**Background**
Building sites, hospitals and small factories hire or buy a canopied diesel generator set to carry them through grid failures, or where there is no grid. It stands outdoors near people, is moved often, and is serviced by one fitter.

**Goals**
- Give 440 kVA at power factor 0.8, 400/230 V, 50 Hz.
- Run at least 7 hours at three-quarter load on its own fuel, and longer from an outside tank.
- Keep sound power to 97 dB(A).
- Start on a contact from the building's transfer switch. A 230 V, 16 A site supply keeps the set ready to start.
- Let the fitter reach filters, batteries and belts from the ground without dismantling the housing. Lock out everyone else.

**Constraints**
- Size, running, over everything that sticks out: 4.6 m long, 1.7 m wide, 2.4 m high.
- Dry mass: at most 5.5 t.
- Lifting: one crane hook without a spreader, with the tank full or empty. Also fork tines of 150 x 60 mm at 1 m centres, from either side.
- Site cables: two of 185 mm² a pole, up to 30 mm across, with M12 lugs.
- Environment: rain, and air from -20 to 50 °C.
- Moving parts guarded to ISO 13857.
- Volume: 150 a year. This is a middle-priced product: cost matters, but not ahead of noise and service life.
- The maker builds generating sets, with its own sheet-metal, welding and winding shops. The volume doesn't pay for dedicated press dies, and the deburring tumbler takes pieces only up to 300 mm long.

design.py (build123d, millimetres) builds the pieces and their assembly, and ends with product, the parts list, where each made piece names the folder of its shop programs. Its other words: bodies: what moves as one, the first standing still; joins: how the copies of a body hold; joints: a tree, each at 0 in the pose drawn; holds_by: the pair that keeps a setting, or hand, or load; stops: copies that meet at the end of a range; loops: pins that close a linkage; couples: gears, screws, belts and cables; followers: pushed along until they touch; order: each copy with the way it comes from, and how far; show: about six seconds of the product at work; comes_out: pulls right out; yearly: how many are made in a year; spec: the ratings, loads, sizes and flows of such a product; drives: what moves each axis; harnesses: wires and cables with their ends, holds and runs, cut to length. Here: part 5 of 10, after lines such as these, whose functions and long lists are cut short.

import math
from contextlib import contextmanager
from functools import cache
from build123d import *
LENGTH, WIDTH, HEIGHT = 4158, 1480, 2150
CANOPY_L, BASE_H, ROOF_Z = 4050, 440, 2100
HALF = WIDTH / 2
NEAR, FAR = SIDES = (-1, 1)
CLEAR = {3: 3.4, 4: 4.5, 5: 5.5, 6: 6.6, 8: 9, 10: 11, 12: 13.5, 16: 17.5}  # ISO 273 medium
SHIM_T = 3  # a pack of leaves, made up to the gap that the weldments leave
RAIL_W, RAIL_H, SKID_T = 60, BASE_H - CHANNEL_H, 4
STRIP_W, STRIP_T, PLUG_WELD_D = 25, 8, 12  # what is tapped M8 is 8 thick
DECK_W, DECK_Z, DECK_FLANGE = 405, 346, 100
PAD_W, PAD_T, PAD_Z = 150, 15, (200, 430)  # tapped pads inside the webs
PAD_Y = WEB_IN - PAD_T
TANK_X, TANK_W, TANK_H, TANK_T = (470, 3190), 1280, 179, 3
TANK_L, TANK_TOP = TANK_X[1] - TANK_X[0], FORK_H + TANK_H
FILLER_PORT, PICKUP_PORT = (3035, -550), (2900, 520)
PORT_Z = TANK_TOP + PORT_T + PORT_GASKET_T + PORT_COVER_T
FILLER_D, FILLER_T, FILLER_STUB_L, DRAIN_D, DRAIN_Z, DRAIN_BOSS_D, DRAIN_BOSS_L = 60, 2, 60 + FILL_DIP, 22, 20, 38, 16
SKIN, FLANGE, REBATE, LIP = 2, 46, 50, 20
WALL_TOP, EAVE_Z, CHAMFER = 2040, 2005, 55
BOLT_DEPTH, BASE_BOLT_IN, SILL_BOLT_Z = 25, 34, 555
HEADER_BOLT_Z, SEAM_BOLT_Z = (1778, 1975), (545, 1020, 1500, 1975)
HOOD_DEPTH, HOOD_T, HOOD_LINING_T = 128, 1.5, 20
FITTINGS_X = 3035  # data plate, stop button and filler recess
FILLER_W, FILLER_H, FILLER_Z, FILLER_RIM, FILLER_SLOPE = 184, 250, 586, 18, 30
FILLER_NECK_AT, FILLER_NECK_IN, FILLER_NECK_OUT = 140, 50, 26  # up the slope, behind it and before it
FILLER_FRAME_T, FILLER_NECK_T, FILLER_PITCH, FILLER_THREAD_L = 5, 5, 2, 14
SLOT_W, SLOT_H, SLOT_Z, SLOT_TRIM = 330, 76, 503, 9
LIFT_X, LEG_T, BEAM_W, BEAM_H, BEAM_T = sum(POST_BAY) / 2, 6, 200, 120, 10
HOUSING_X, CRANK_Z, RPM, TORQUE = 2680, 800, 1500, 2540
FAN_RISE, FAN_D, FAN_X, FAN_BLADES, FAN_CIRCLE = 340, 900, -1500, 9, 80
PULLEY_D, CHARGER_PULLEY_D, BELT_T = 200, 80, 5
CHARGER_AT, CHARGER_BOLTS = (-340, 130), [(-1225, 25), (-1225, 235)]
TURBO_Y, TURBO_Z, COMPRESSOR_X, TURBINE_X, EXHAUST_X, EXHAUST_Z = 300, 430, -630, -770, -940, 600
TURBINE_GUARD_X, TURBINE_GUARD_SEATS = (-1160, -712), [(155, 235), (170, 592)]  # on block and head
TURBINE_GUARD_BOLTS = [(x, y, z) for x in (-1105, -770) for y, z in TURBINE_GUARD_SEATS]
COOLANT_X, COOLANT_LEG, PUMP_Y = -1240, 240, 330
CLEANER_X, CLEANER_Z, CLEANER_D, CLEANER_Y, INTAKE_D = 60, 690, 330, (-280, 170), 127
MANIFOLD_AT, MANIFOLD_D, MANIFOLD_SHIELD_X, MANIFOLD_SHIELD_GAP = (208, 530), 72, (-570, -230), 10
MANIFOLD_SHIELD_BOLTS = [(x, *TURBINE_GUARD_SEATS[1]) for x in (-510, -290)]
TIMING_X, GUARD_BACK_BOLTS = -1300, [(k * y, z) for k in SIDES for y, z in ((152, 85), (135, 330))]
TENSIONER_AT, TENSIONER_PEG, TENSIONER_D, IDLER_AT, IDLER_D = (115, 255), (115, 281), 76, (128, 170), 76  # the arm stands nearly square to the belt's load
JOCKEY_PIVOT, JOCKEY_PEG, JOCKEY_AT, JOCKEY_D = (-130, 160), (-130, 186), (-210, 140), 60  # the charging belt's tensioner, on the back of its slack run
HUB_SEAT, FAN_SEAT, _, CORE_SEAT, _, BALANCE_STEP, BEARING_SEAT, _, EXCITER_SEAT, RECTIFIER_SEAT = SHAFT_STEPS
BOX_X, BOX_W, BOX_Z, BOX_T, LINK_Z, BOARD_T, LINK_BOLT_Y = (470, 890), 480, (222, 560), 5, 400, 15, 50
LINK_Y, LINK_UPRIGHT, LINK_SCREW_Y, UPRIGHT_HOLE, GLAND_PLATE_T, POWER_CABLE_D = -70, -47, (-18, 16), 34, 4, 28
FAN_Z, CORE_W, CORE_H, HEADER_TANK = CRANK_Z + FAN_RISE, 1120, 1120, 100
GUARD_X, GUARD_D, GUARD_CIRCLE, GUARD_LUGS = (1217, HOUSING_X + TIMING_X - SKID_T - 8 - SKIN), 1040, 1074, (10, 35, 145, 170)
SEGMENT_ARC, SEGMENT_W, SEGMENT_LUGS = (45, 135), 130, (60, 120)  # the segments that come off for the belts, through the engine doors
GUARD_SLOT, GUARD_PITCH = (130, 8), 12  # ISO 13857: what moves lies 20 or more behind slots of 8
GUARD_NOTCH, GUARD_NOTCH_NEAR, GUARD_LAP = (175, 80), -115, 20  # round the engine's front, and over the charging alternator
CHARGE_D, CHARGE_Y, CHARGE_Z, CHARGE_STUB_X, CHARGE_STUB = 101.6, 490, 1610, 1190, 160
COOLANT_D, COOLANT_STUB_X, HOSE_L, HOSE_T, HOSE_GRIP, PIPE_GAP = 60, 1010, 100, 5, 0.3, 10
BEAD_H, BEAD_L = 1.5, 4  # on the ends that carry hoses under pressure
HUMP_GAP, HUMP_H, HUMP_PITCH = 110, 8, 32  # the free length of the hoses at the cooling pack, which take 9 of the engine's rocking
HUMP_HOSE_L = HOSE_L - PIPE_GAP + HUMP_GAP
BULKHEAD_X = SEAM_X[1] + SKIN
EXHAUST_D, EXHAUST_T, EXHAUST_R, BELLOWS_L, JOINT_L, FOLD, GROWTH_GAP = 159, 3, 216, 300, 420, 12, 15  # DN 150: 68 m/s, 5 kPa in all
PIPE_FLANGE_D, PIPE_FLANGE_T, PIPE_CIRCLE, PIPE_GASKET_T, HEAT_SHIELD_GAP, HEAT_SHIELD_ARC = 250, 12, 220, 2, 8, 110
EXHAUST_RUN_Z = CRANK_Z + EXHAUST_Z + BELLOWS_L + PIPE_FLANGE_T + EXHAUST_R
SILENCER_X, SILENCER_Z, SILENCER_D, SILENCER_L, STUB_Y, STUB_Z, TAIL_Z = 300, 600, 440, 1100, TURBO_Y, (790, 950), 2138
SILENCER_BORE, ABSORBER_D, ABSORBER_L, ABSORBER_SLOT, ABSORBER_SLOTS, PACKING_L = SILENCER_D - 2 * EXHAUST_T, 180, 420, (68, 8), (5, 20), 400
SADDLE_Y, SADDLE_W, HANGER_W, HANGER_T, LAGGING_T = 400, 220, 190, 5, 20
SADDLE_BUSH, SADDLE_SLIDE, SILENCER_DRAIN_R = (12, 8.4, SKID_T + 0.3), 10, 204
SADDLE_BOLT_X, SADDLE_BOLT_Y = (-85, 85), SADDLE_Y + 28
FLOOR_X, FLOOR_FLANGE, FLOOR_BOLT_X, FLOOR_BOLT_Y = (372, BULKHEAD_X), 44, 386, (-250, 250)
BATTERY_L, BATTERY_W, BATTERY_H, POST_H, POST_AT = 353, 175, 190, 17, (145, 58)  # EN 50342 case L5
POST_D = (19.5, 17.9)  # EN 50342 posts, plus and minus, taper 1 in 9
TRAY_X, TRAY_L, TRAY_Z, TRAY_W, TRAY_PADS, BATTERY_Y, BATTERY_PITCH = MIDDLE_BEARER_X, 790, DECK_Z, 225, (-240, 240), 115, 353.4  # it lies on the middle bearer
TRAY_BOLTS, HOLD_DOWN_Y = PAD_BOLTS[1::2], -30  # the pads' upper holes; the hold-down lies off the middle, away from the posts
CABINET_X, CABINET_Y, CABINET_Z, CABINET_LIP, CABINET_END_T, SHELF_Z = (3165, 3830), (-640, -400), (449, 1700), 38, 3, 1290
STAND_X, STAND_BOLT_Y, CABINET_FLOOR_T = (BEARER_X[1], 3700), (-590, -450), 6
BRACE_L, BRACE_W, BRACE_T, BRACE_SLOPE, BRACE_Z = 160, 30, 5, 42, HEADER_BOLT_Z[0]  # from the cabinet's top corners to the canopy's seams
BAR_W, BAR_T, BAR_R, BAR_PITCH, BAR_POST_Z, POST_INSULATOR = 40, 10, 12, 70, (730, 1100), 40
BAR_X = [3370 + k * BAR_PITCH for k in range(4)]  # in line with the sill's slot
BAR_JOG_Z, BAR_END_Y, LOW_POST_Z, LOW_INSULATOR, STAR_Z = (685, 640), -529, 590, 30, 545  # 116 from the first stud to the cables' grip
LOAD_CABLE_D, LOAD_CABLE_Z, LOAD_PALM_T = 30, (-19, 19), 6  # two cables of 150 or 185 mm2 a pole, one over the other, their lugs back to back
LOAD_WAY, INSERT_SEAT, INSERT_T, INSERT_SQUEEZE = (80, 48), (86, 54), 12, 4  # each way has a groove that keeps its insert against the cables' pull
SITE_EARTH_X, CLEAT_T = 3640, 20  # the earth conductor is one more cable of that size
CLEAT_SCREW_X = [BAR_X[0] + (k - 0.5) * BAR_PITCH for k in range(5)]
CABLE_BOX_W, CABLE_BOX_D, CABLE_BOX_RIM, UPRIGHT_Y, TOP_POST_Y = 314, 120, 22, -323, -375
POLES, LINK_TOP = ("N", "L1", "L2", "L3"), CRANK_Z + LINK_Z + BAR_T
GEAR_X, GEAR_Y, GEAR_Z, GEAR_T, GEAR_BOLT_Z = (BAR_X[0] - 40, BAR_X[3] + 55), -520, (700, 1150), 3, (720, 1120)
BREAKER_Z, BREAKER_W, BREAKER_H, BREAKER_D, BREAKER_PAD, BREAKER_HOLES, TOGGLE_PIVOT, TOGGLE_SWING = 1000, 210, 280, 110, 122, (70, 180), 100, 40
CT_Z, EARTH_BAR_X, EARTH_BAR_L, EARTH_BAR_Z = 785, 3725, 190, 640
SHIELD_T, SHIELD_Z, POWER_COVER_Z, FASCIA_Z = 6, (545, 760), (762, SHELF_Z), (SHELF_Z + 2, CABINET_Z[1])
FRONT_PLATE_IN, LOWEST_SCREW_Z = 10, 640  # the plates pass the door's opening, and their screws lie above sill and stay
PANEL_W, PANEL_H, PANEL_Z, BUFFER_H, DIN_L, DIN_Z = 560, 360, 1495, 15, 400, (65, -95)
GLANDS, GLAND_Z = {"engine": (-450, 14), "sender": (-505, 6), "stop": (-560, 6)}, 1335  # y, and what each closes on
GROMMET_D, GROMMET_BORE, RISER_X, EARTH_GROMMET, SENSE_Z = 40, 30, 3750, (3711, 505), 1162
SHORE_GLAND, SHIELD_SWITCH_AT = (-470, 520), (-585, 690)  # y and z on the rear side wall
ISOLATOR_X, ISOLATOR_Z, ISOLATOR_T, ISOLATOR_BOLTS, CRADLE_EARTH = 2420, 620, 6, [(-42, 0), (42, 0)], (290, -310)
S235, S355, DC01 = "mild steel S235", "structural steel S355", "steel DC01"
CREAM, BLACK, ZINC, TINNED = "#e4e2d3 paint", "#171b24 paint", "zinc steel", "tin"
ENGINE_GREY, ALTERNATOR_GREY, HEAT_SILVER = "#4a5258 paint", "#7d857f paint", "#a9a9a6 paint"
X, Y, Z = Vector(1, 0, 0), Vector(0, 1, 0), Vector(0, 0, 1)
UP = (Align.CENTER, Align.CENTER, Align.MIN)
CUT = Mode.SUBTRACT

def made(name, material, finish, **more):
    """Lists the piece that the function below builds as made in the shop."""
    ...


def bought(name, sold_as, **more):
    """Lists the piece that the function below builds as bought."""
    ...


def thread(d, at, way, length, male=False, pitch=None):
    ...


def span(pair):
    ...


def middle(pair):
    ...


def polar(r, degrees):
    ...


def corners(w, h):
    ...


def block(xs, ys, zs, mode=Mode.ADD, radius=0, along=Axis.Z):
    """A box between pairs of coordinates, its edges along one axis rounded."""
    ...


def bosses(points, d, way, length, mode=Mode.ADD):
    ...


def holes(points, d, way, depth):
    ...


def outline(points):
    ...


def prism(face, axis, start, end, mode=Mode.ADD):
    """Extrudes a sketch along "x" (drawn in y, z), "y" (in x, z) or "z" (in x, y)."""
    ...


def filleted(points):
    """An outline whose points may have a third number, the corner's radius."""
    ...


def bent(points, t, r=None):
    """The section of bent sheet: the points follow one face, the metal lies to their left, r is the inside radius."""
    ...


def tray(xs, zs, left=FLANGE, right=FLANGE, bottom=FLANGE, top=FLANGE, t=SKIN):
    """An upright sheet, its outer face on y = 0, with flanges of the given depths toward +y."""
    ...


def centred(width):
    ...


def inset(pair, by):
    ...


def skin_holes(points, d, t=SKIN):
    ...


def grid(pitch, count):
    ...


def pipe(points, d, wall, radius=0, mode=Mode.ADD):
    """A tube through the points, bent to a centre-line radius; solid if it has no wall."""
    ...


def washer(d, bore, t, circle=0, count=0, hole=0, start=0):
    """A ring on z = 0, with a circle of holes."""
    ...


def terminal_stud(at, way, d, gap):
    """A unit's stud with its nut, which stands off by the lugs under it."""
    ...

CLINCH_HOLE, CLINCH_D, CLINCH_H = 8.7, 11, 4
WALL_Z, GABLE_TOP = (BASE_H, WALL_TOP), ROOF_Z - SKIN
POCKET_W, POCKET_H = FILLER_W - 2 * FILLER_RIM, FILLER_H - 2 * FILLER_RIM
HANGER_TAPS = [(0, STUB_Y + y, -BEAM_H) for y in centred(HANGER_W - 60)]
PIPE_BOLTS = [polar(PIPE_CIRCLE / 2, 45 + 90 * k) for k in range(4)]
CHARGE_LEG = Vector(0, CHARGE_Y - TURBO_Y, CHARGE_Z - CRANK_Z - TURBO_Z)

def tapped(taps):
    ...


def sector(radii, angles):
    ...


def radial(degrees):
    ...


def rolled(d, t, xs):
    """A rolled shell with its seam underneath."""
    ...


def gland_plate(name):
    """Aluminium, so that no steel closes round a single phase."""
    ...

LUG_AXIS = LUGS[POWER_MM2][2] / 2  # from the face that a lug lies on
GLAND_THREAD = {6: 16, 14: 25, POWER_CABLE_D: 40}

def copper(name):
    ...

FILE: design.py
@made("Fan guard lug", S235, BLACK)
def make_fan_guard_lug():
    with BuildPart() as p:
        block((0, SKID_T), (GUARD_D / 2 - 5, GUARD_CIRCLE / 2 + 15), centred(50))
        holes([(0, 0, 0)], GUARD_D, X, SKID_T)
        holes([(0, GUARD_CIRCLE / 2, 0)], CLEAR[6], X, SKID_T)
    return p.part


def rim_slots(arc, width):
    """A row of slots along this arc of the cage's rim."""
    step = math.degrees(2 * GUARD_PITCH / (GUARD_D - SKIN))
    ways = [radial(middle(arc) + a) for a, _ in grid((step, 0), (int(span(arc) / step) - 1, 1))]
    with Locations(*[Plane(X * width / 2 + out * GUARD_D / 2, X, out) for out in ways]):
        Box(GUARD_SLOT[0] + width - span(GUARD_X), GUARD_SLOT[1], 10, mode=CUT)


@made("Fan guard", DC01, BLACK)
def make_fan_guard():
    """Half of one cage round fan, pulleys and belts, open toward the door for its segment; the cage lets the air in through 0.6 m2."""
    r = GUARD_D / 2
    with BuildPart() as p:
        prism(sector((r - SKIN, r), (0.1, 179.9)), "x", 0, span(GUARD_X))
        prism(sector((r - LIP, r + LIP), SEGMENT_ARC), "x", 0, SEGMENT_W + SKIN, CUT)
        for arc in ((0, SEGMENT_ARC[0]), (SEGMENT_ARC[1], 180)):
            rim_slots(arc, span(GUARD_X))
    return p.part


@made("Fan guard segment", DC01, BLACK)
def make_fan_guard_segment():
    """With its two bolts out it comes away through the door, and leaves 735 x 130 open in line with both belts."""
    r = GUARD_D / 2
    with BuildPart() as p:
        prism(sector((r - SKIN, r), inset(SEGMENT_ARC, 0.25)), "x", 0, SEGMENT_W)
        rim_slots(SEGMENT_ARC, SEGMENT_W)
    return p.part


def guard_back(side, floor):
    """It laps over the plate on the engine's front, 8 before it, so that the engine can rock."""
    r, (notch, top), (longest, wide), rib = GUARD_D / 2, GUARD_NOTCH, GUARD_SLOT, GUARD_PITCH - GUARD_SLOT[1]
    slots = []
    for z in range(floor + GUARD_PITCH, int(r) - 2 * GUARD_PITCH, GUARD_PITCH):
        start = wide + notch * (z < top + GUARD_PITCH)
        row = math.sqrt(max((r - wide) ** 2 - (abs(z) + wide / 2) ** 2, 0)) - start + rib
        if row > 3 * GUARD_PITCH:
            count = math.ceil(row / (longest + rib))
            pitch = row // count
            slots += [Pos(side * (start + (k + 0.5) * pitch - rib / 2), z) * Wire.make_rect(pitch - rib, wide) for k in range(count)]
    with BuildSketch() as blank:
        Circle(r)
        add(outline([(side * y, z) for y, z in ((1, top), (notch, top), (notch, floor), (GUARD_D, floor), (GUARD_D, GUARD_D), (1, GUARD_D))]), mode=Mode.INTERSECT)
    with BuildPart() as p:
        prism(Face(blank.face().outer_wire(), slots), "x", 0, SKIN)
    return p.part


@made("Fan guard back near", DC01, BLACK)
def make_fan_guard_back_near():
    return guard_back(NEAR, GUARD_NOTCH_NEAR)


@made("Fan guard back far", DC01, BLACK)
def make_fan_guard_back_far():
    return guard_back(FAR, -GUARD_D // 2)


@made("Belt guard back", S235, BLACK)
def make_belt_guard_back():
    """On the timing cover, which closes its openings for damper and fan pulley."""
    half, top, shoulder = GUARD_NOTCH[0] + GUARD_LAP, GUARD_NOTCH[1] + 2 * GUARD_LAP, GUARD_NOTCH_NEAR + GUARD_LAP
    with BuildSketch() as blank:
        Circle(GUARD_D / 2 + 15)
        add(filleted([(half, -GUARD_D), (half, top, 20), (-half, top, 20), (-half, shoulder, 20), (-GUARD_D, shoulder), (-GUARD_D, -GUARD_D)]), mode=Mode.INTERSECT)
    with BuildPart() as p:
        prism(Pos(0, FAN_RISE) * blank.sketch, "x", TIMING_X - SKID_T, TIMING_X)
        for at, d in (((0, 0), 306), ((0, FAN_RISE), PULLEY_D + 6), (CHARGER_AT, 156), (TENSIONER_AT, TENSIONER_D + 12), (JOCKEY_PIVOT, TENSIONER_D + 6),
                      *((at, CLEAR[8]) for at in GUARD_BACK_BOLTS)):
            holes([(TIMING_X, *at)], d, -X, SKID_T)
    return p.part


PIPE_T, CHARGE_R, COOLANT_R = 2.5, 200, 120
CHARGE_PATH = [(CHARGE_STUB_X + HUMP_GAP - HOUSING_X - COMPRESSOR_X, 0, 0), (0, 0, 0), (0, 0, round(CHARGE_STUB + PIPE_GAP - CHARGE_LEG.length))]
COOLANT_PATH = [(COOLANT_STUB_X + HUMP_GAP - HOUSING_X - COOLANT_X, 0, 0), (0, 0, 0), (0, 0, PIPE_GAP - COOLANT_LEG)]


def bent_pipe(path, d, radius):
    with BuildPart() as p:
        pipe(path, d, PIPE_T, radius)
    return p.part


def pipe_bead(d):
    """A rolled strip, TIG welded round the pipe's mouth; the hose clip holds behind it."""
    with BuildPart() as p:
        rolled(d + 2 * BEAD_H, BEAD_H, (0, BEAD_L))
    return p.part


@made("Charge pipe bead", "stainless steel 304", "stainless steel")
def make_charge_pipe_bead():
    return pipe_bead(CHARGE_D)


@made("Coolant pipe bead", "stainless steel 304", "stainless steel")
def make_coolant_pipe_bead():
    return pipe_bead(COOLANT_D)


@made("Charge pipe", "stainless steel 304", "stainless steel")
def make_charge_pipe():
    """At 2.5 bar each hose pulls on its bead with 2 kN."""
    return bent_pipe(CHARGE_PATH, CHARGE_D, CHARGE_R)


@made("Coolant pipe", "stainless steel 304", "stainless steel")
def make_coolant_pipe():
    return bent_pipe(COOLANT_PATH, COOLANT_D, COOLANT_R)


@bought("Charge hose", "silicone hose, bore 102 x 100", material="silicone", finish="#a33a28", grams=200, flexible=True)
def make_charge_hose():
    return washer(CHARGE_D + 2 * HOSE_T, CHARGE_D - 2 * HOSE_GRIP, HOSE_L)


@bought("Coolant hose", "EPDM coolant hose, bore 60 x 100", material="rubber EPDM", finish="black", grams=120, flexible=True)
def make_coolant_hose():
    return washer(COOLANT_D + 2 * HOSE_T, COOLANT_D - 2 * HOSE_GRIP, HOSE_L)


def hump_hose(d):
    humps = [HUMP_HOSE_L / 2 + k * HUMP_PITCH for k in (-1, 0, 1)]
    with BuildPart() as p:
        for r, half, mode in ((d / 2 + HOSE_T, 14, Mode.ADD), (d / 2 - HOSE_GRIP, 10, CUT)):
            with BuildSketch(Plane.XZ):
                with BuildLine():
                    ends = [0, *(z + k * half for z in humps for k in SIDES), HUMP_HOSE_L]
                    Polyline((r, 0), (0, 0), (0, HUMP_HOSE_L), (r, HUMP_HOSE_L))
                    for start, end in zip(ends[::2], ends[1::2]):
                        Line((r, start), (r, end))
                    for z in humps:
                        ThreePointArc((r, z - half), (r + HUMP_H, z), (r, z + half))
                make_face()
            revolve(axis=Axis.Z, mode=mode)
    return p.part


@bought("Charge hump hose", "silicone hump hose with aramid plies and support rings, bore 102 x 200", material="silicone", finish="#a33a28", grams=480, flexible=True)
def make_charge_hump_hose():
    return hump_hose(CHARGE_D)


@bought("Coolant hump hose", "EPDM coolant hump hose, bore 60 x 200", material="rubber EPDM", finish="black", grams=270, flexible=True)
def make_coolant_hump_hose():
    return hump_hose(COOLANT_D)


NECK_WAY = Vector(0, *polar(1, 180 - FILLER_SLOPE))
POCKET_AT = Vector(FITTINGS_X, SKIN + FILLER_FRAME_T - HALF, FILLER_Z - POCKET_H / 2)
NECK_AT = POCKET_AT + Vector(0, *polar(FILLER_NECK_AT, 90 - FILLER_SLOPE))
FILLER_PATH = [NECK_AT - NECK_WAY * 14, NECK_AT + NECK_WAY * ((FILLER_PORT[1] - NECK_AT.Y) / NECK_WAY.Y), Vector(*FILLER_PORT, PORT_Z + 20)]


@bought("Filler hose", "NBR fuel filler hose, bore 60, 60 degree elbow", material="rubber NBR", finish="black", grams=430, flexible=True)
def make_filler_hose():
    with BuildPart() as p:
        pipe(FILLER_PATH, FILLER_D + 2 * HOSE_T, HOSE_T + HOSE_GRIP, 100)
    return p.part


def hose_clamp(bore):
    r, band, lock = bore / 2 + HOSE_T, 12, (9, 24)
    with BuildPart() as p:
        Cylinder(r + 0.8, band)
        block((r, r + lock[0]), centred(lock[1]), centred(band))
        Cylinder(r, band, mode=CUT)
    return p.part


def worm_clamp(name, sizes, grams):
    return bought(name, f"worm-drive hose clip {sizes} x 12, DIN 3017", material="stainless steel 304", finish="stainless steel", grams=grams, flexible=True)


@worm_clamp("Small hose clip", "60-80", 32)
def make_small_hose_clip():
    return hose_clamp(COOLANT_D)


@bought("Charge hose clip", "T-bolt hose clip 108-116 x 19, SAE J1508", material="stainless steel 304", finish="stainless steel", grams=52, flexible=True)
def make_charge_hose_clip():
    r, band, strip = CHARGE_D / 2 + HOSE_T, 19, 0.6
    with BuildPart() as p:
        Cylinder(r + strip, band)
        for y in (-14, 14):  # the band's loops, and the bolt through them
            bosses([(r + 3.5, y, -band / 2)], 10, Z, band)
            holes([(r + 3.5, y, -band / 2)], 10 - 2 * strip, Z, band)
        bosses([(r + 4, -19, 0)], 6, Y, 56)
        Cylinder(r, band, mode=CUT)
    return p.part


@worm_clamp("Intake hose clip", "120-140", 48)
def make_intake_hose_clip():
    return hose_clamp(INTAKE_D)


NOTCH_R = EXHAUST_D / 2 + GROWTH_GAP
NOTCH_BOLTS = [(STUB_Y + k * 120, EXHAUST_RUN_Z + 60) for k in SIDES]
FLOOR_TIES = [(y, DECK_Z + 26) for y in (-400, 400)]


@made("Bulkhead", DC01, CREAM)
def make_bulkhead():
    side = [(PAD_Y + 10, TANK_TOP + 3), (PAD_Y + 10, BASE_H + 5), (HALF - 5, BASE_H + 5), (HALF - 5, WALL_TOP - 5), (HALF - REBATE, WALL_TOP - 5), (HALF - CHAMFER, GABLE_TOP - 1)]
    with BuildPart() as p:
        prism(outline(side + [(-y, z) for y, z in side[::-1]]), "x", 0, SKIN)
        block((0, SKIN), centred(CORE_W), (FAN_Z - CORE_H / 2, FAN_Z + CORE_H / 2), CUT)
        block((0, SKIN), inset((STUB_Y, STUB_Y), -NOTCH_R), (EXHAUST_RUN_Z - NOTCH_R, HEIGHT + 100), CUT, EXHAUST_D / 2, Axis.X)
        holes([(0, k * (HALF - BOLT_DEPTH), z) for k in SIDES for z in SEAM_BOLT_Z] + [(0, y, z) for y, z in NOTCH_BOLTS + FLOOR_TIES], CLEAR[8], X, SKIN)
    return p.part


@made("Bulkhead closer", DC01, CREAM)
def make_bulkhead_closer():
    with BuildPart() as p:
        block((0, SKIN), (STUB_Y - 140, STUB_Y + 140), (EXHAUST_RUN_Z, GABLE_TOP - 1))
        holes([(0, STUB_Y, EXHAUST_RUN_Z)], 2 * NOTCH_R, X, SKIN)
        holes([(0, y, z) for y, z in NOTCH_BOLTS], CLEAR[8], X, SKIN)
    return p.part


@made("Chamber floor", "galvanised steel DX51D", ZINC)
def make_chamber_floor():
    """Bright sheet from the front deck to the bulkhead, 80 above the tank: it keeps the silencer's heat and the rain off it."""
    with BuildPart() as p:
        prism(bent([(FLOOR_X[0], DECK_Z), (FLOOR_X[1], DECK_Z), (FLOOR_X[1], DECK_Z + FLOOR_FLANGE)], SKIN), "y", *centred(WIDTH - 2 * (RAIL_W + SHIM_T)))
        for k in SIDES:  # round the saddles
            block((SILENCER_X, SILENCER_X + SADDLE_W / 2 + 4), (k * (SADDLE_Y - 10), k * (SADDLE_Y + 60)), (DECK_Z, DECK_Z + SKIN), CUT, 4)
        holes([(FLOOR_BOLT_X, y, DECK_Z) for y in FLOOR_BOLT_Y], CLEAR[8], Z, SKIN)
        holes([(FLOOR_X[1], y, z) for y, z in FLOOR_TIES], CLEAR[8], -X, SKIN)
    return p.part


@bought("Radiator seal", "self-adhesive EPDM sponge strip 30 x 15, 4.7 m", material="foam EPDM", finish="black", grams=350)
def make_radiator_seal():
    """The bulkhead squeezes it to 9."""
    with BuildPart() as p:
        block((-15, 0), centred(CORE_W + 90), centred(CORE_H + 90))
        block((-15, 0), centred(CORE_W + 30), centred(CORE_H + 30), CUT)
    return p.part


# ================================================================ exhaust
STUB_FACE = STUB_Z[1] + PIPE_FLANGE_T + PIPE_GASKET_T
BELLOWS_AT = Vector(HOUSING_X + EXHAUST_X, TURBO_Y, CRANK_Z + EXHAUST_Z)
ELBOW_AT = BELLOWS_AT + Z * (BELLOWS_L + PIPE_FLANGE_T)
RUN_L, RISER_L = ELBOW_AT.X - SILENCER_X - 2 * EXHAUST_R - JOINT_L, ELBOW_AT.Z - STUB_FACE - PIPE_FLANGE_T
TAIL_L = TAIL_Z - STUB_FACE - PIPE_FLANGE_T


@made("Silencer drum", S235, HEAT_SILVER)
def make_silencer_drum():
    """The holes for the stubs are cut before rolling, so their walls point to the axis."""
    r = EXHAUST_D / 2 + 0.02
    seat = math.sqrt((SILENCER_D / 2 - EXHAUST_T) ** 2 - r ** 2)
    with BuildPart() as p:
        rolled(SILENCER_D, EXHAUST_T, centred(SILENCER_L))
        for k in SIDES:
            for share in (0.9, 1.1):
                with BuildSketch(Plane((k * STUB_Y, 0, share * seat))):
                    Circle(r)
                    scale(by=(1, share, 1))
            loft(ruled=True, mode=CUT)
    return p.part


@made("Silencer end", S235, HEAT_SILVER)
def make_silencer_end():
    with BuildPart() as p:
        Cylinder(SILENCER_D / 2 + HEAT_SHIELD_GAP, TANK_T, align=UP)
        holes([X * SILENCER_DRAIN_R], DRAIN_D + 2, Z, TANK_T)  # for condensate
    return p.part


@made("Silencer drain boss", S235, HEAT_SILVER)
def make_silencer_drain_boss():
    return washer(DRAIN_BOSS_D, DRAIN_D, DRAIN_BOSS_L)


@made("Silencer heat shield", DC01, HEAT_SILVER)
def make_silencer_heat_shield():
    """A second skin toward the front cover, with the radiator's air behind it."""
    r = SILENCER_D / 2 + HEAT_SHIELD_GAP
    with BuildPart() as p:
        prism(sector((r, r + HOOD_T), centred(HEAT_SHIELD_ARC)), "x", *centred(SILENCER_L + 20))
    return p.part


@made("Silencer baffle", S235, HEAT_SILVER)
def make_silencer_baffle():
    """Two part the drum into an expansion chamber at each end and a packed one between them."""
    return washer(SILENCER_BORE - 0.4, ABSORBER_D + 0.4, TANK_T)


@made("Silencer core", DC01, HEAT_SILVER)
def make_silencer_core():
    """The gas passes straight through it."""
    (long, wide), (along, around) = ABSORBER_SLOT, ABSORBER_SLOTS
    with BuildPart() as p:
        rolled(ABSORBER_D, HOOD_T, centred(ABSORBER_L))
        with Locations(*[Plane(out * ABSORBER_D / 2, X, out) for out in (radial(360 * (k + 0.5) / around - 90) for k in range(around))]):
            with GridLocations(long + wide, 0, along, 1):
                Box(long, wide, 4 * HOOD_T, mode=CUT)
    return p.part


@bought("Silencer packing", "sleeve of basalt needle felt 430 x 180 x 400, 130 kg/m3, for 700 C, lined with stainless steel wool", material="basalt felt", finish="#8a7c5c", grams=6200)
def make_silencer_packing():
    return washer(SILENCER_BORE - 4, ABSORBER_D, PACKING_L)


@made("Silencer stub", S235, HEAT_SILVER)
def make_silencer_stub():
    return washer(EXHAUST_D, EXHAUST_D - 2 * EXHAUST_T, span(STUB_Z))


def saddle(hole, slide):
    with BuildPart() as p:
        tray(centred(SADDLE_W), (DECK_Z - SILENCER_Z, 24 - SILENCER_D / 2), 0, 0, 48, 0, SKID_T)
        skin_holes([(0, 0)], SILENCER_D, SKID_T)
        with BuildSketch(Plane.XY.offset(DECK_Z - SILENCER_Z)), Locations(*[(x, SADDLE_BOLT_Y - SADDLE_Y) for x in SADDLE_BOLT_X]):
            SlotCenterToCenter(slide, hole, rotation=90) if slide else Circle(hole / 2)
        extrude(amount=SKID_T, mode=CUT)
    return p.part


@made("Silencer saddle", S235, HEAT_SILVER)
def make_silencer_saddle():
    return saddle(CLEAR[8], 0)


@made("Sliding saddle", S235, HEAT_SILVER)
def make_sliding_saddle():
    """Its bolts seat on bushes, so that it follows the drum's 4 of growth."""
    return saddle(SADDLE_BUSH[0] + 0.4, SADDLE_SLIDE)


@bought("Saddle bush", "stainless spacer bush 12 x 8.4 x 4.3", material="stainless steel 304", finish="stainless steel", grams=2)
def make_saddle_bush():
    return washer(*SADDLE_BUSH)


@made("Exhaust flange", S235, HEAT_SILVER)
def make_exhaust_flange():
    return washer(PIPE_FLANGE_D, EXHAUST_D - 2 * EXHAUST_T, PIPE_FLANGE_T, PIPE_CIRCLE, 4, CLEAR[12], 45)


@bought("Exhaust gasket", "exhaust flange gasket DN 150, 2 thick, graphite on tanged steel", material="graphite", finish="dark grey", grams=110)
def make_exhaust_gasket():
    return washer(PIPE_FLANGE_D, EXHAUST_D, PIPE_GASKET_T, PIPE_CIRCLE, 4, CLEAR[12], 45)


@made("Exhaust pipe", S235, HEAT_SILVER)
def make_exhaust_pipe():
    return washer(EXHAUST_D, EXHAUST_D - 2 * EXHAUST_T, RUN_L)


@made("Exhaust riser", S235, HEAT_SILVER)
def make_exhaust_riser():
    return washer(EXHAUST_D, EXHAUST_D - 2 * EXHAUST_T, RISER_L)


def elbow(d, bore, angle=90):
    """It ends level toward -x, and at its full angle starts upright at the origin."""
    with BuildSketch(Plane((-EXHAUST_R, 0, EXHAUST_R), Y, X)) as mouth:
        Circle(d / 2)
        Circle(bore / 2, mode=CUT)
    revolve(mouth.sketch, Axis(X * -EXHAUST_R, Y), angle)


@bought("Exhaust elbow", "butt-weld elbow 159 x 3, 90 degrees, radius 216, EN 10253", material=S235, finish=HEAT_SILVER, grams=3900)
def make_exhaust_elbow():
    with BuildPart() as p:
        elbow(EXHAUST_D, EXHAUST_D - 2 * EXHAUST_T)
    return p.part


@made("Tail pipe", S235, HEAT_SILVER)
def make_tail_pipe():
    return washer(EXHAUST_D, EXHAUST_D - 2 * EXHAUST_T, TAIL_L)


def convoluted(length, cuff=30):
    """The folds are drawn solid."""
    r = EXHAUST_D / 2
    folds = [(r + FOLD * (k % 4 in (1, 2)), cuff + FOLD / 4 * (k + 0.5)) for k in range(4 * ((length - 2 * cuff) // FOLD))]
    revolve(Plane.XZ * outline([(r - EXHAUST_T, 0), (r, 0), *folds, (r, length), (r - EXHAUST_T, length)]), Axis.Z)


@bought("Exhaust bellows", "stainless exhaust bellows DN 150 x 300, 20 folds, flanged, with gaskets", material="stainless steel 304", finish="stainless steel", grams=8200)
def make_exhaust_bellows():
    """It takes the engine's rocking alone: 7 sideways is 0.75 a fold."""
    with BuildPart() as p:
        convoluted(BELLOWS_L)
        add([Pos(0, 0, z) * make_exhaust_flange() for z in (0, BELLOWS_L - PIPE_FLANGE_T)])
    return p.part


@bought("Expansion joint", "exhaust expansion joint DN 150 x 420, 30 folds, with mild steel weld ends", material=S235, finish="stainless steel", grams=4300)
def make_expansion_joint():
    """In the level run it takes the growth of that run, 9, and of the riser, 8 sideways: 0.7 a fold."""
    with BuildPart() as p:
        convoluted(JOINT_L)
    return p.part


@bought("Exhaust lagging", "basalt felt lagging band 100 x 10, cloth faced, wound in two layers over 1060", material="basalt fabric", finish="#8a7c5c", grams=1800, flexible=True)
def make_exhaust_lagging():
    r, end = EXHAUST_D / 2, BULKHEAD_X + 2 * SKIN - ELBOW_AT.X + EXHAUST_R  # up to the bulkhead's closer
    inside = [(0, r), (-10, r), (-28, r + FOLD), (28 - JOINT_L, r + FOLD), (10 - JOINT_L, r), (end, r)]
    level = Vector(-EXHAUST_R, 0, EXHAUST_R)
    with BuildPart() as p:
        elbow(EXHAUST_D + 2 * LAGGING_T, EXHAUST_D, 78)
        revolve(Pos(level) * outline(inside + [(x, y + LAGGING_T) for x, y in inside[::-1]]), Axis(level, X))
    return p.part


@made("Exhaust hanger", S235, HEAT_SILVER)
def make_exhaust_hanger():
    """From the pipe's flange to the lifting beam: it takes the pipe's weight off bellows and turbine, and anchors it against the expansion joint."""
    x, _, z = Vector(LIFT_X, 0, EAVE_Z - BEAM_H - HANGER_T) - ELBOW_AT
    knee = PIPE_FLANGE_D / 2 + 20
    with BuildPart() as p:
        prism(bent([(55, 0), (knee, 0), (x - 70, z), (x + 25, z)], HANGER_T), "y", *centred(HANGER_W))
        holes([(0, 0, 0)], EXHAUST_D + 12, Z, HANGER_T)
        holes([(u, v, 0) for u, v in PIPE_BOLTS if u > 0], CLEAR[12], Z, HANGER_T)
        holes([(x, y - STUB_Y, z) for _, y, _ in HANGER_TAPS], CLEAR[8], Z, HANGER_T)
    return p.part


@made("Turbine guard", "stainless steel 304", "stainless steel")
def make_turbine_guard():
    """It stands off the turbine and the manifold's front half, which lie behind the far engine door."""
    (y0, z0), (y1, z1), out = *TURBINE_GUARD_SEATS, TURBO_Y + PIPE_FLANGE_D / 2 + 18
    low, high = z0 + 17, z1 - 17
    with BuildPart() as p:
        prism(bent([(y1, z1 + 12), (y1, high), (out, high), (out, low), (y0, low), (y0, z0 - 12)], SKIN), "x", *TURBINE_GUARD_X)
        block(inset((EXHAUST_X, EXHAUST_X), -PIPE_FLANGE_D / 2 - 8), (0, TURBO_Y + PIPE_FLANGE_D / 2 + 6), (high, z1 + 12), CUT, 40)
        with BuildSketch(Plane((middle(TURBINE_GUARD_X), out, (low + high) / 2), X, Y)):
            with GridLocations(20, 96, 21, 3):
                Rectangle(8, 84)
        extrude(amount=SKIN, mode=CUT)
        holes(TURBINE_GUARD_BOLTS, CLEAR[8], Y, SKIN)
    return p.part


@made("Manifold shield", "stainless steel 304", "stainless steel")
def make_manifold_shield():
    """Bright sheet round the manifold's rear half, with moving air on both faces: it keeps its heat from the intake hose and from hands."""
    (y, z), (seat, high), r = MANIFOLD_AT, TURBINE_GUARD_SEATS[1], MANIFOLD_D / 2 + MANIFOLD_SHIELD_GAP
    with BuildPart() as p:
        prism(bent([(seat, high + 12), (seat, z + r), (y + r, z + r), (y + r, z - 19), (y + 19, z - r), (seat + 20, z - r)], HOOD_T), "x", *MANIFOLD_SHIELD_X)
        holes(MANIFOLD_SHIELD_BOLTS, CLEAR[8], Y, HOOD_T)
    return p.part


RAIN_CAP, FLAP_PIVOT = "exhaust rain cap 159 with counterweight and clamp", (EXHAUST_D / 2 + 18, 0, 2)

@bought("Rain cap clip", RAIN_CAP, material=ZINC, finish=ZINC, grams=310)
def make_rain_cap_clip():
    with BuildPart() as p:
        bosses([(0, 0, -28)], EXHAUST_D + 5, Z, 24)
        block((EXHAUST_D / 2, FLAP_PIVOT[0] + 8), centred(12), (-28, -4))
        block((FLAP_PIVOT[0] - 8, FLAP_PIVOT[0] + 8), centred(12), (-28, 10))
        block((EXHAUST_D / 2 + 3, FLAP_PIVOT[0] + 8), centred(4.2), (-28, 10), CUT)
        bosses([Vector(FLAP_PIVOT) - Y * 6], 6, Y, 12)
        holes([(0, 0, -28)], EXHAUST_D, Z, 28)
    return p.part


@bought("Rain cap flap", RAIN_CAP, material=ZINC, finish=ZINC, grams=420)
def make_rain_cap_flap():
    with BuildPart() as p:
        Cylinder(EXHAUST_D / 2 + 5, 2, align=UP)
        block((0, FLAP_PIVOT[0] + 34), centred(4), (0, HEIGHT - TAIL_Z))
        bosses([Vector(FLAP_PIVOT) - Y * 2], 16, Y, 4)
        holes([Vector(FLAP_PIVOT) - Y * 2], 6.1, Y, 4)
    return p.part


# ================================================================ batteries
BATTERY_RODS = [(k * (TRAY_L / 2 - 20), BATTERY_Y + HOLD_DOWN_Y) for k in SIDES]
BATTERY_TOP, ROD_L = TRAY_Z + SKID_T + BATTERY_H - POST_H, 190


@made("Battery tray", S235, BLACK)
def make_battery_tray():
    with BuildPart() as p:
        prism(bent([(0, PAD_Z[1]), (0, TRAY_Z), (TRAY_W, TRAY_Z), (TRAY_W, TRAY_Z + 40)], SKID_T), "x", *centred(TRAY_L))
        skin_holes([(pad + x, z) for pad in TRAY_PADS for x, z in TRAY_BOLTS], CLEAR[12], SKID_T)
        holes([(x, y, TRAY_Z) for x, y in BATTERY_RODS], CLEAR[8], Z, SKID_T)
    return p.part


@bought("Battery", "starter battery 12 V 110 Ah 920 A, 353 x 175 x 190", material="PP", finish="black plastic", grams=25000)
def make_battery():
    with BuildPart() as p:
        block(centred(BATTERY_L), centred(BATTERY_W), (0, BATTERY_H - POST_H), radius=8)
        for k, d in zip(SIDES, POST_D):
            with Locations((k * POST_AT[0], POST_AT[1], BATTERY_H - POST_H)):
                Cone(d / 2, (d - POST_H / 9) / 2, POST_H, align=UP)
    return p.part


@made("Battery seat", S235, BLACK, threads=[thread(8, (x, HOLD_DOWN_Y, 0), Z, STRIP_T) for x, _ in BATTERY_RODS])
def make_battery_seat():
    with BuildPart() as p:
        block(centred(TRAY_L - 10), centred(BATTERY_W + 22), (0, STRIP_T), radius=10)
        block(centred(2 * BATTERY_PITCH), centred(BATTERY_W + 0.6), (0, STRIP_T), CUT, 4)
        holes([(x, HOLD_DOWN_Y, 0) for x, _ in BATTERY_RODS], 8, Z, STRIP_T)
    return p.part


@made("Battery clamp", S235, BLACK)
def make_battery_clamp():
    with BuildPart() as p:
        prism(bent([(-22, 22), (-22, 0), (22, 0), (22, 22)], TANK_T), "x", *centred(TRAY_L))
        holes([(x, 0, 0) for x, _ in BATTERY_RODS], CLEAR[8], Z, TANK_T)
    return p.part


@bought("Battery rod", f"ROD M8x{ROD_L}", finish=ZINC)
def make_battery_rod():
    with BuildPart() as p:
        bosses([(0, 0, 0)], 8, -Z, ROD_L)
    return p.part


POST_CLAMP_Z, POST_CLAMP_MOUTH, POST_BARREL_D = (1, 16), (46, 0, 10), 17


def post_clamp(d):
    """Slit, and drawn onto the post's taper by its own bolt."""
    with BuildPart() as p:
        bosses([Z * POST_CLAMP_Z[0]], 30, Z, span(POST_CLAMP_Z))
        block((-28, 0), centred(16), POST_CLAMP_Z)
        bosses([POST_CLAMP_MOUTH], POST_BARREL_D, -X, 36)
        block((-28, 0), centred(2.5), POST_CLAMP_Z, CUT)
        for k in SIDES:
            terminal_stud((-21, 0, middle(POST_CLAMP_Z)), Y * k, 6, 8)
        Cone(d / 2, (d - POST_H / 9) / 2, POST_H, align=UP, mode=CUT)
    return p.part


@bought("Plus post clamp", "battery post clamp, plus, for 70 mm2, DIN 72331", material="brass", finish="red plastic", grams=95)
def make_plus_post_clamp():
    return post_clamp(POST_D[0])


@bought("Minus post clamp", "battery post clamp, minus, for 70 mm2, DIN 72331", material="brass", finish="brass", grams=95)
def make_minus_post_clamp():
    return post_clamp(POST_D[1])


@bought("Post boot", "rubber battery terminal boot, for 70 mm2", material="rubber EPDM", finish="black", grams=14)
def make_post_boot(wall=2):
    """It covers clamp, pinch bolt and barrel; its slit neck springs over the barrel, and it is peeled back for the spanner."""
    with BuildPart() as p:
        block((-31, 20), centred(37), (0, 23))
        fillet(p.edges().filter_by_position(Axis.Z, 1, 23), 4)
        bosses([POST_CLAMP_MOUTH], POST_BARREL_D + 2 * wall, -X, 28)
        block((wall - 31, 20 - wall), centred(37 - 2 * wall), (0, 23 - wall), CUT, wall)
        holes([POST_CLAMP_MOUTH], POST_BARREL_D, -X, 30)
        block((0, POST_CLAMP_MOUTH[0]), centred(POST_BARREL_D - wall), (-wall, POST_CLAMP_MOUTH[2]), CUT)
    return p.part


@made("Isolator plate", S235, BLACK)
def make_isolator_plate():
    with BuildPart() as p:
        block(centred(110), (TRAY_Z + 10 - ISOLATOR_Z, 45), (-ISOLATOR_T, 0), radius=8)
        Hole(22)
        holes([(x, y, 0) for x, y in ISOLATOR_BOLTS], 6, -Z, ISOLATOR_T)
    return p.part


ISOLATOR, ISOLATOR_STUDS = "battery isolator switch 24 V 250 A, 2500 A for 5 s, with detents", [(k * 17, 0, -52) for k in SIDES]


@bought("Battery isolator", ISOLATOR, material="PBT-GF30 V0", finish="black plastic", grams=260)
def make_battery_isolator():
    with BuildPart() as p:
        block(centred(104), centred(64), (-ISOLATOR_T - 5, -ISOLATOR_T), radius=20)
        bosses([(0, 0, ISOLATOR_STUDS[0][2])], 62, Z, 45)
        bosses([(0, 0, 2)], 42, -Z, ISOLATOR_T + 4)
        for at in ISOLATOR_STUDS:
            terminal_stud(at, -Z, 10, 3)
        holes([(0, 0, 2)], 14.1, -Z, 24)
        holes([(x, y, 0) for x, y in ISOLATOR_BOLTS], CLEAR[6], -Z, ISOLATOR_T + 5)
    return p.part


@bought("Isolator knob", ISOLATOR, material="PA6", finish="red plastic", grams=25)
def make_isolator_knob():
    with BuildPart() as p:
        bosses([(0, 0, 2.2)], 40, Z, 4)
        block(centred(10), centred(38), (2.2, 20), radius=4)
        bosses([(0, 0, 2.2)], 14, -Z, 24)
    return p.part


# ================================================================ control cabinet
BAR_Y = GEAR_Y - POST_INSULATOR  # the bars' back face
GEAR_BOLTS = [(x, z) for x in inset(GEAR_X, -20) for z in GEAR_BOLT_Z]
BAR_POSTS = [(x, BAR_POST_Z[0]) for x in BAR_X] + [(BAR_X[0], BAR_POST_Z[1])]
LOW_POSTS = [(x, LOW_POST_Z) for x in BAR_X]
EARTH_POSTS = [(EARTH_BAR_X + x, EARTH_BAR_Z) for x in inset(centred(EARTH_BAR_L), 13)]
BUFFERS = [(middle(CABINET_X) + x, PANEL_Z + z) for x, z in corners(PANEL_W - 40, PANEL_H - 40)]
BREAKER_SCREWS = [(BAR_X[2] + x, BREAKER_Z + z) for x, z in corners(*BREAKER_HOLES)]
LOW_BAR_Y, PALM_Z, UPRIGHT_Z = CABINET_Y[1] - SKIN - LOW_INSULATOR, SLOT_Z - LOAD_PALM_T, LINK_TOP + UPRIGHT_HOLE
CABLE_BOX_X, CABLE_BOX_Z = middle(BAR_X[::3]), (LINK_TOP - BAR_T - POST_INSULATOR - SKIN, CRANK_Z + BOX_Z[1] - BOX_T)
CABLE_BOX_SCREWS = [(x, y + CABLE_BOX_D / 2) for x, y in corners(CABLE_BOX_W - CABLE_BOX_RIM, CABLE_BOX_D - 2 * CABLE_BOX_RIM)]
CABINET_GLANDS = [(x - CABLE_BOX_X, UPRIGHT_Y - LUG_AXIS - CABINET_Y[1], GLAND_PLATE_T) for x in BAR_X]
PLATE_STUD = (130, -140)
EARTH_STUDS = {  # where each stands on the inner face, its axis, and the way that its wire leaves
    "cabinet": ((EARTH_BAR_X - 20, CABINET_Y[1] - SKIN, EARTH_BAR_Z + 90), -Y, Z),
    "upper wall": ((CABINET_X[1] - SKIN, -540, 1640), -X, -Z), "lower wall": ((CABINET_X[0] + SKIN, -560, 1100), X, -Z),
    "fascia": ((3720, CABINET_Y[0], 1640), Y, -Z), "breaker cover": ((3280, CABINET_Y[0], 1100), Y, -Z),
    "plate": ((middle(CABINET_X) + PLATE_STUD[0], CABINET_Y[1] - SKIN - BUFFER_H - GEAR_T, PANEL_Z + PLATE_STUD[1]), -Y, X),
}
BODY_STUDS = ("cabinet", "upper wall", "lower wall")
SIDE_BOLTS = [(CABINET_X[1], SHIELD_SWITCH_AT[0] + k * 22, SHIELD_SWITCH_AT[1]) for k in SIDES]
CABLE_ENTRIES = {name: ((CABINET_X[0], y, GLAND_Z), -X, cable) for name, (y, cable) in GLANDS.items()}
CABLE_ENTRIES |= {"shore": ((CABINET_X[1], *SHORE_GLAND), X, 14), "site": ((CABINET_X[1], GLANDS["stop"][0], GLAND_Z), X, 6)}  # site: from the transfer switch
BRACE_WAY = Vector(0, *polar(1, 180 - BRACE_SLOPE))
BRACE_FEET = [Vector(x, BOLT_DEPTH - HALF, BRACE_Z) - BRACE_WAY * BRACE_L for x in CABINET_X]
SHELF_GROMMET = (RISER_X - 20, CABINET_Y[1] - 55)


def front_screws(zs):
    return [(x, max(z, LOWEST_SCREW_Z)) for x in inset(CABINET_X, CABINET_LIP - 12) for z in inset(zs, 30)]


def stud_holes(*names, shift=Vector()):
    for at, way, _ in (EARTH_STUDS[name] for name in names):
        holes([Vector(at) + shift], CLEAR[6], -way, SKIN)


@made("Cabinet body", DC01, CREAM)
def make_cabinet_body():
    (x0, x1), (front, back) = CABINET_X, CABINET_Y
    with BuildPart() as p:
        prism(bent([(x1 - CABINET_LIP, front), (x1, front), (x1, back), (x0, back), (x0, front), (x0 + CABINET_LIP, front)], SKIN), "z", *CABINET_Z)
        holes([(x, front, z) for zs in (SHIELD_Z, POWER_COVER_Z, FASCIA_Z) for x, z in front_screws(zs)], CLINCH_HOLE, Y, SKIN)
        holes([(x, back, z) for x, z in GEAR_BOLTS + EARTH_POSTS + LOW_POSTS], CLEAR[8], -Y, SKIN)
        holes([(x, back, z) for x, z in BUFFERS], CLEAR[6], -Y, SKIN)
        block(inset(BAR_X[::3], -BAR_W), (back - SKIN, back), (CABLE_BOX_Z[0] + SKIN, SHELF_Z - 8), CUT, 8, Axis.Y)  # into the cable box
        holes([(EARTH_GROMMET[0], back, EARTH_GROMMET[1])], GROMMET_D, -Y, SKIN)
        stud_holes(*BODY_STUDS)
        for at, out, cable in CABLE_ENTRIES.values():
            holes([at], GLAND_THREAD[cable] + 0.3, -out, SKIN)
        holes(SIDE_BOLTS, CLEAR[6], -X, SKIN)
        holes(BRACE_FEET[:1], CLINCH_HOLE, X, span(CABINET_X))
    return p.part


@made("Cabinet brace", S235, ZINC)
def make_cabinet_brace():
    """Its fork is clamped between two nuts on a seam bolt of the canopy, and takes up 10 either way."""
    with BuildPart() as p:
        with BuildSketch():
            SlotCenterPoint((BRACE_L / 2 + 3, 0), (0, 0), BRACE_W)
            Circle(CLEAR[6] / 2, mode=CUT)
            SlotCenterPoint((BRACE_L + 10, 0), (BRACE_L - 10, 0), CLEAR[8], mode=CUT)
        extrude(amount=BRACE_T)
    return p.part


@made("Cable box", DC01, CREAM)
def make_cable_box():
    """Welded to the cabinet's back, its corners welded shut; the posts of the incoming bars stand on its floor."""
    with BuildPart() as p:
        tray(centred(CABLE_BOX_W), CABLE_BOX_Z, *[CABLE_BOX_D] * 3, 0)
        holes([(x - CABLE_BOX_X, CABINET_Y[1] + CABLE_BOX_D - TOP_POST_Y, CABLE_BOX_Z[0]) for x in BAR_X], CLEAR[8], Z, SKIN)
    return p.part


def cable_box_top(t, hole):
    block(centred(CABLE_BOX_W), (0, CABLE_BOX_D), (0, t), radius=3)
    holes([(x, y, 0) for x, y in CABLE_BOX_SCREWS], hole, Z, t)


@made("Cable box rim", S235, CREAM)
def make_cable_box_rim():
    with BuildPart() as p:
        cable_box_top(BOX_T, 5)
        block(centred(CABLE_BOX_W - 2 * CABLE_BOX_RIM), (0, CABLE_BOX_D - CABLE_BOX_RIM), (0, BOX_T), CUT)
    return p.part


@gland_plate("Cabinet gland plate")
def make_cabinet_gland_plate():
    with BuildPart() as p:
        cable_box_top(GLAND_PLATE_T, CLEAR[5])
        holes(CABINET_GLANDS, GLAND_THREAD[POWER_CABLE_D] + 0.3, -Z, GLAND_PLATE_T)  # gland holes M40, EN 62444
    return p.part


CLEAT_H, CLEAT_Y = SLOT_Z - CABINET_Z[0], CABINET_Y[0] + CLEAT_T / 2


def cleat_blank():
    with BuildPart() as p:
        block(inset(CABINET_X, CABINET_LIP + 1), centred(CLEAT_T), (0, CLEAT_H))
        with BuildSketch(Plane.XZ), Locations(*[(x, 0) for x in BAR_X]):
            SlotOverall(*LOAD_WAY, rotation=90)
        extrude(amount=CLEAT_T, both=True, mode=CUT)
        holes([(SITE_EARTH_X, -CLEAT_T / 2, 0)], LOAD_CABLE_D, Y, CLEAT_T)
    return p.part


@made("Load cable cleat", "PP V0", "black plastic")
def make_load_cable_cleat():
    """One of two halves, which grip the load cables and close the cabinet under the terminal shield."""
    with BuildPart() as p:
        add(cleat_blank())
        with BuildSketch(Plane.XZ), Locations(*[(x, 0) for x in BAR_X]):
            SlotOverall(*INSERT_SEAT, rotation=90)
        extrude(amount=INSERT_T / 2, both=True, mode=CUT)
        holes([X * x for x in CLEAT_SCREW_X], CLEAR[8], Z, CLEAT_H)
    return p.part


@made("Load way insert", "rubber EPDM", "black")
def make_load_way_insert():
    """Slit to go over cables that have their lugs on, and squeezed onto them by the cleat. For one 400 mm2 cable a pole, up to 47 across, it is cut with one hole."""
    with BuildPart() as p:
        with BuildSketch():
            SlotOverall(INSERT_SEAT[0] + INSERT_SQUEEZE, INSERT_SEAT[1], rotation=90)
            with Locations(*[(0, z) for z in LOAD_CABLE_Z]):
                Circle(LOAD_CABLE_D / 2, mode=CUT)
                Rectangle(INSERT_SEAT[1], 1.5, align=(Align.MIN, Align.CENTER), mode=CUT)
        extrude(amount=INSERT_T)
    return p.part


@bought("Load way bung", "EPDM blanking bung for a 30 mm hole, 12 long", material="rubber EPDM", finish="black", grams=10)
def make_load_way_bung():
    """It shuts a way of the cleat until its cable is laid."""
    with BuildPart() as p:
        Cylinder(LOAD_CABLE_D / 2 + HOSE_GRIP, INSERT_T, align=UP)
    return p.part


@made("Cabinet top", S235, CREAM)
def make_cabinet_top():
    with BuildPart() as p:
        block(CABINET_X, CABINET_Y, (0, CABINET_END_T), radius=2 * SKIN)
    return p.part


@made("Cabinet floor", S235, CREAM)
def make_cabinet_floor():
    with BuildPart() as p:
        block(CABINET_X, CABINET_Y, (0, CABINET_FLOOR_T), radius=2 * SKIN)
        holes([(x, y, 0) for x in STAND_X for y in STAND_BOLT_Y], CLEAR[8], Z, CABINET_FLOOR_T)
        holes([(x, CLEAT_Y, 0) for x in CLEAT_SCREW_X], 8, Z, CABINET_FLOOR_T)
    return p.part


@made("Cabinet shelf", DC01, CREAM)
def make_cabinet_shelf():
    with BuildPart() as p:
        block(inset(CABINET_X, SKIN), inset(CABINET_Y, SKIN), (0, SKIN), radius=2 * SKIN)
        holes([(*SHELF_GROMMET, 0)], GROMMET_D, Z, SKIN)
    return p.part


@made("Cabinet stand", S235, BLACK)
def make_cabinet_stand():
    high = CABINET_Z[0] - CABINET_FLOOR_T - DECK_Z
    with BuildPart() as p:
        prism(bent([(20, high), (-35, high), (-35, 0), (20, 0)], STRIP_T), "y", *inset(STAND_BOLT_Y, -25))
        holes([(0, y, high) for y in STAND_BOLT_Y], 8, -Z, STRIP_T)
    return p.part


@made("Switchgear plate", "galvanised steel DX51D", ZINC)
def make_switchgear_plate():
    (x0, x1), foot = GEAR_X, CABINET_Y[1] - SKIN - GEAR_T
    with BuildPart() as p:
        prism(bent([(x0 - 35, foot), (x0, foot), (x0, GEAR_Y), (x1, GEAR_Y), (x1, foot), (x1 + 35, foot)], GEAR_T), "z", *GEAR_Z)
        holes([(x, foot, z) for x, z in GEAR_BOLTS] + [(x, GEAR_Y, z) for x, z in BAR_POSTS], CLEAR[8], Y, GEAR_T)
        holes([(x, GEAR_Y, z) for x, z in BREAKER_SCREWS], CLINCH_HOLE, Y, GEAR_T)
    return p.part


BREAKER = "moulded-case breaker 3-pole 800 A 50 kA, set to 635 A, 24 V shunt trip"
BREAKER_PADS = [(k * BAR_PITCH, j * BREAKER_PAD, POST_INSULATOR) for k in (-1, 0, 1) for j in SIDES]


@bought("Main breaker", BREAKER, material="BMC", finish="dark grey plastic", grams=9500, threads=tapped([(12, BREAKER_PADS, -Z, 20)]))
def make_main_breaker():
    with BuildPart() as p:
        Box(BREAKER_W, BREAKER_H, BREAKER_D, align=UP)
        Box(110, 110, BREAKER_D + 14, align=UP)
        with Locations(*BREAKER_PADS):
            Box(BAR_W + 10, 46, BREAKER_D, align=UP, mode=CUT)
        holes(BREAKER_PADS, 12, -Z, 20)
        holes([(x, y, 0) for x, y in corners(*BREAKER_HOLES)], CLEAR[6], Z, BREAKER_D)
        holes([(x, y, 38) for x, y in corners(*BREAKER_HOLES)], 12, Z, BREAKER_D)
        block(centred(30.2), centred(44), (TOGGLE_PIVOT - 12, BREAKER_D + 14), CUT)
        bosses([(-16, 0, TOGGLE_PIVOT)], 8, X, 32)
    return p.part


@bought("Main breaker toggle", BREAKER, material="PA6-GF30", finish="black plastic", grams=60)
def make_main_breaker_toggle():
    with BuildPart() as p:
        block(centred(30), centred(16), (-8, 62), radius=6, along=Axis.X)
        holes([(-15, 0, 0)], 8.1, X, 30)
    return p.part


LUG_Y = (BAR_END_Y + 20, BAR_END_Y + 60)  # DIN 43673 bar end 40


def busbar(top=None, bottom=None):
    """Unless it ends at a height, it runs back into the cable box above, and below to a level palm that faces the sill's slot."""
    front, low = BAR_Y - BAR_T, LOW_BAR_Y - BAR_T
    head = [(front, top)] if top else [(UPRIGHT_Y, UPRIGHT_Z + BAR_W / 2), (UPRIGHT_Y, LINK_TOP), (front, LINK_TOP)]
    foot = [(front, bottom)] if bottom else [(front, BAR_JOG_Z[0]), (low, BAR_JOG_Z[1]), (low, PALM_Z), (BAR_END_Y, PALM_Z)]
    prism(bent(head + foot, BAR_T, BAR_R), "x", *centred(BAR_W))
    if not top:
        holes([(0, UPRIGHT_Y, UPRIGHT_Z)], CLEAR[12], Y, BAR_T)
        holes([(0, TOP_POST_Y, LINK_TOP)], CLEAR[8], -Z, BAR_T)
        holes([(0, BAR_Y, SENSE_Z)], 6, -Y, BAR_T)
    if not bottom:
        holes([(0, y, PALM_Z) for y in LUG_Y], CLEAR[12], -Z, BAR_T)
        bar_holes([LOW_POST_Z], 8, LOW_BAR_Y)


def bar_holes(heights, d, y=BAR_Y):
    holes([(0, y, z) for z in heights], CLEAR[d], -Y, BAR_T)


@copper("Incoming bar")
def make_incoming_bar():
    with BuildPart() as p:
        busbar(bottom=BREAKER_Z + BREAKER_PAD - 20)
        bar_holes([BREAKER_Z + BREAKER_PAD], 12)
    return p.part


@copper("Outgoing bar")
def make_outgoing_bar():
    with BuildPart() as p:
        busbar(top=BREAKER_Z - BREAKER_PAD + 20)
        bar_holes([BREAKER_Z - BREAKER_PAD], 12)
        bar_holes(BAR_POST_Z[:1], 8)
    return p.part


@copper("Neutral bar")
def make_neutral_bar():
    with BuildPart() as p:
        busbar()
        bar_holes([STAR_Z], 12, LOW_BAR_Y)
        bar_holes(BAR_POST_Z, 8)
    return p.part
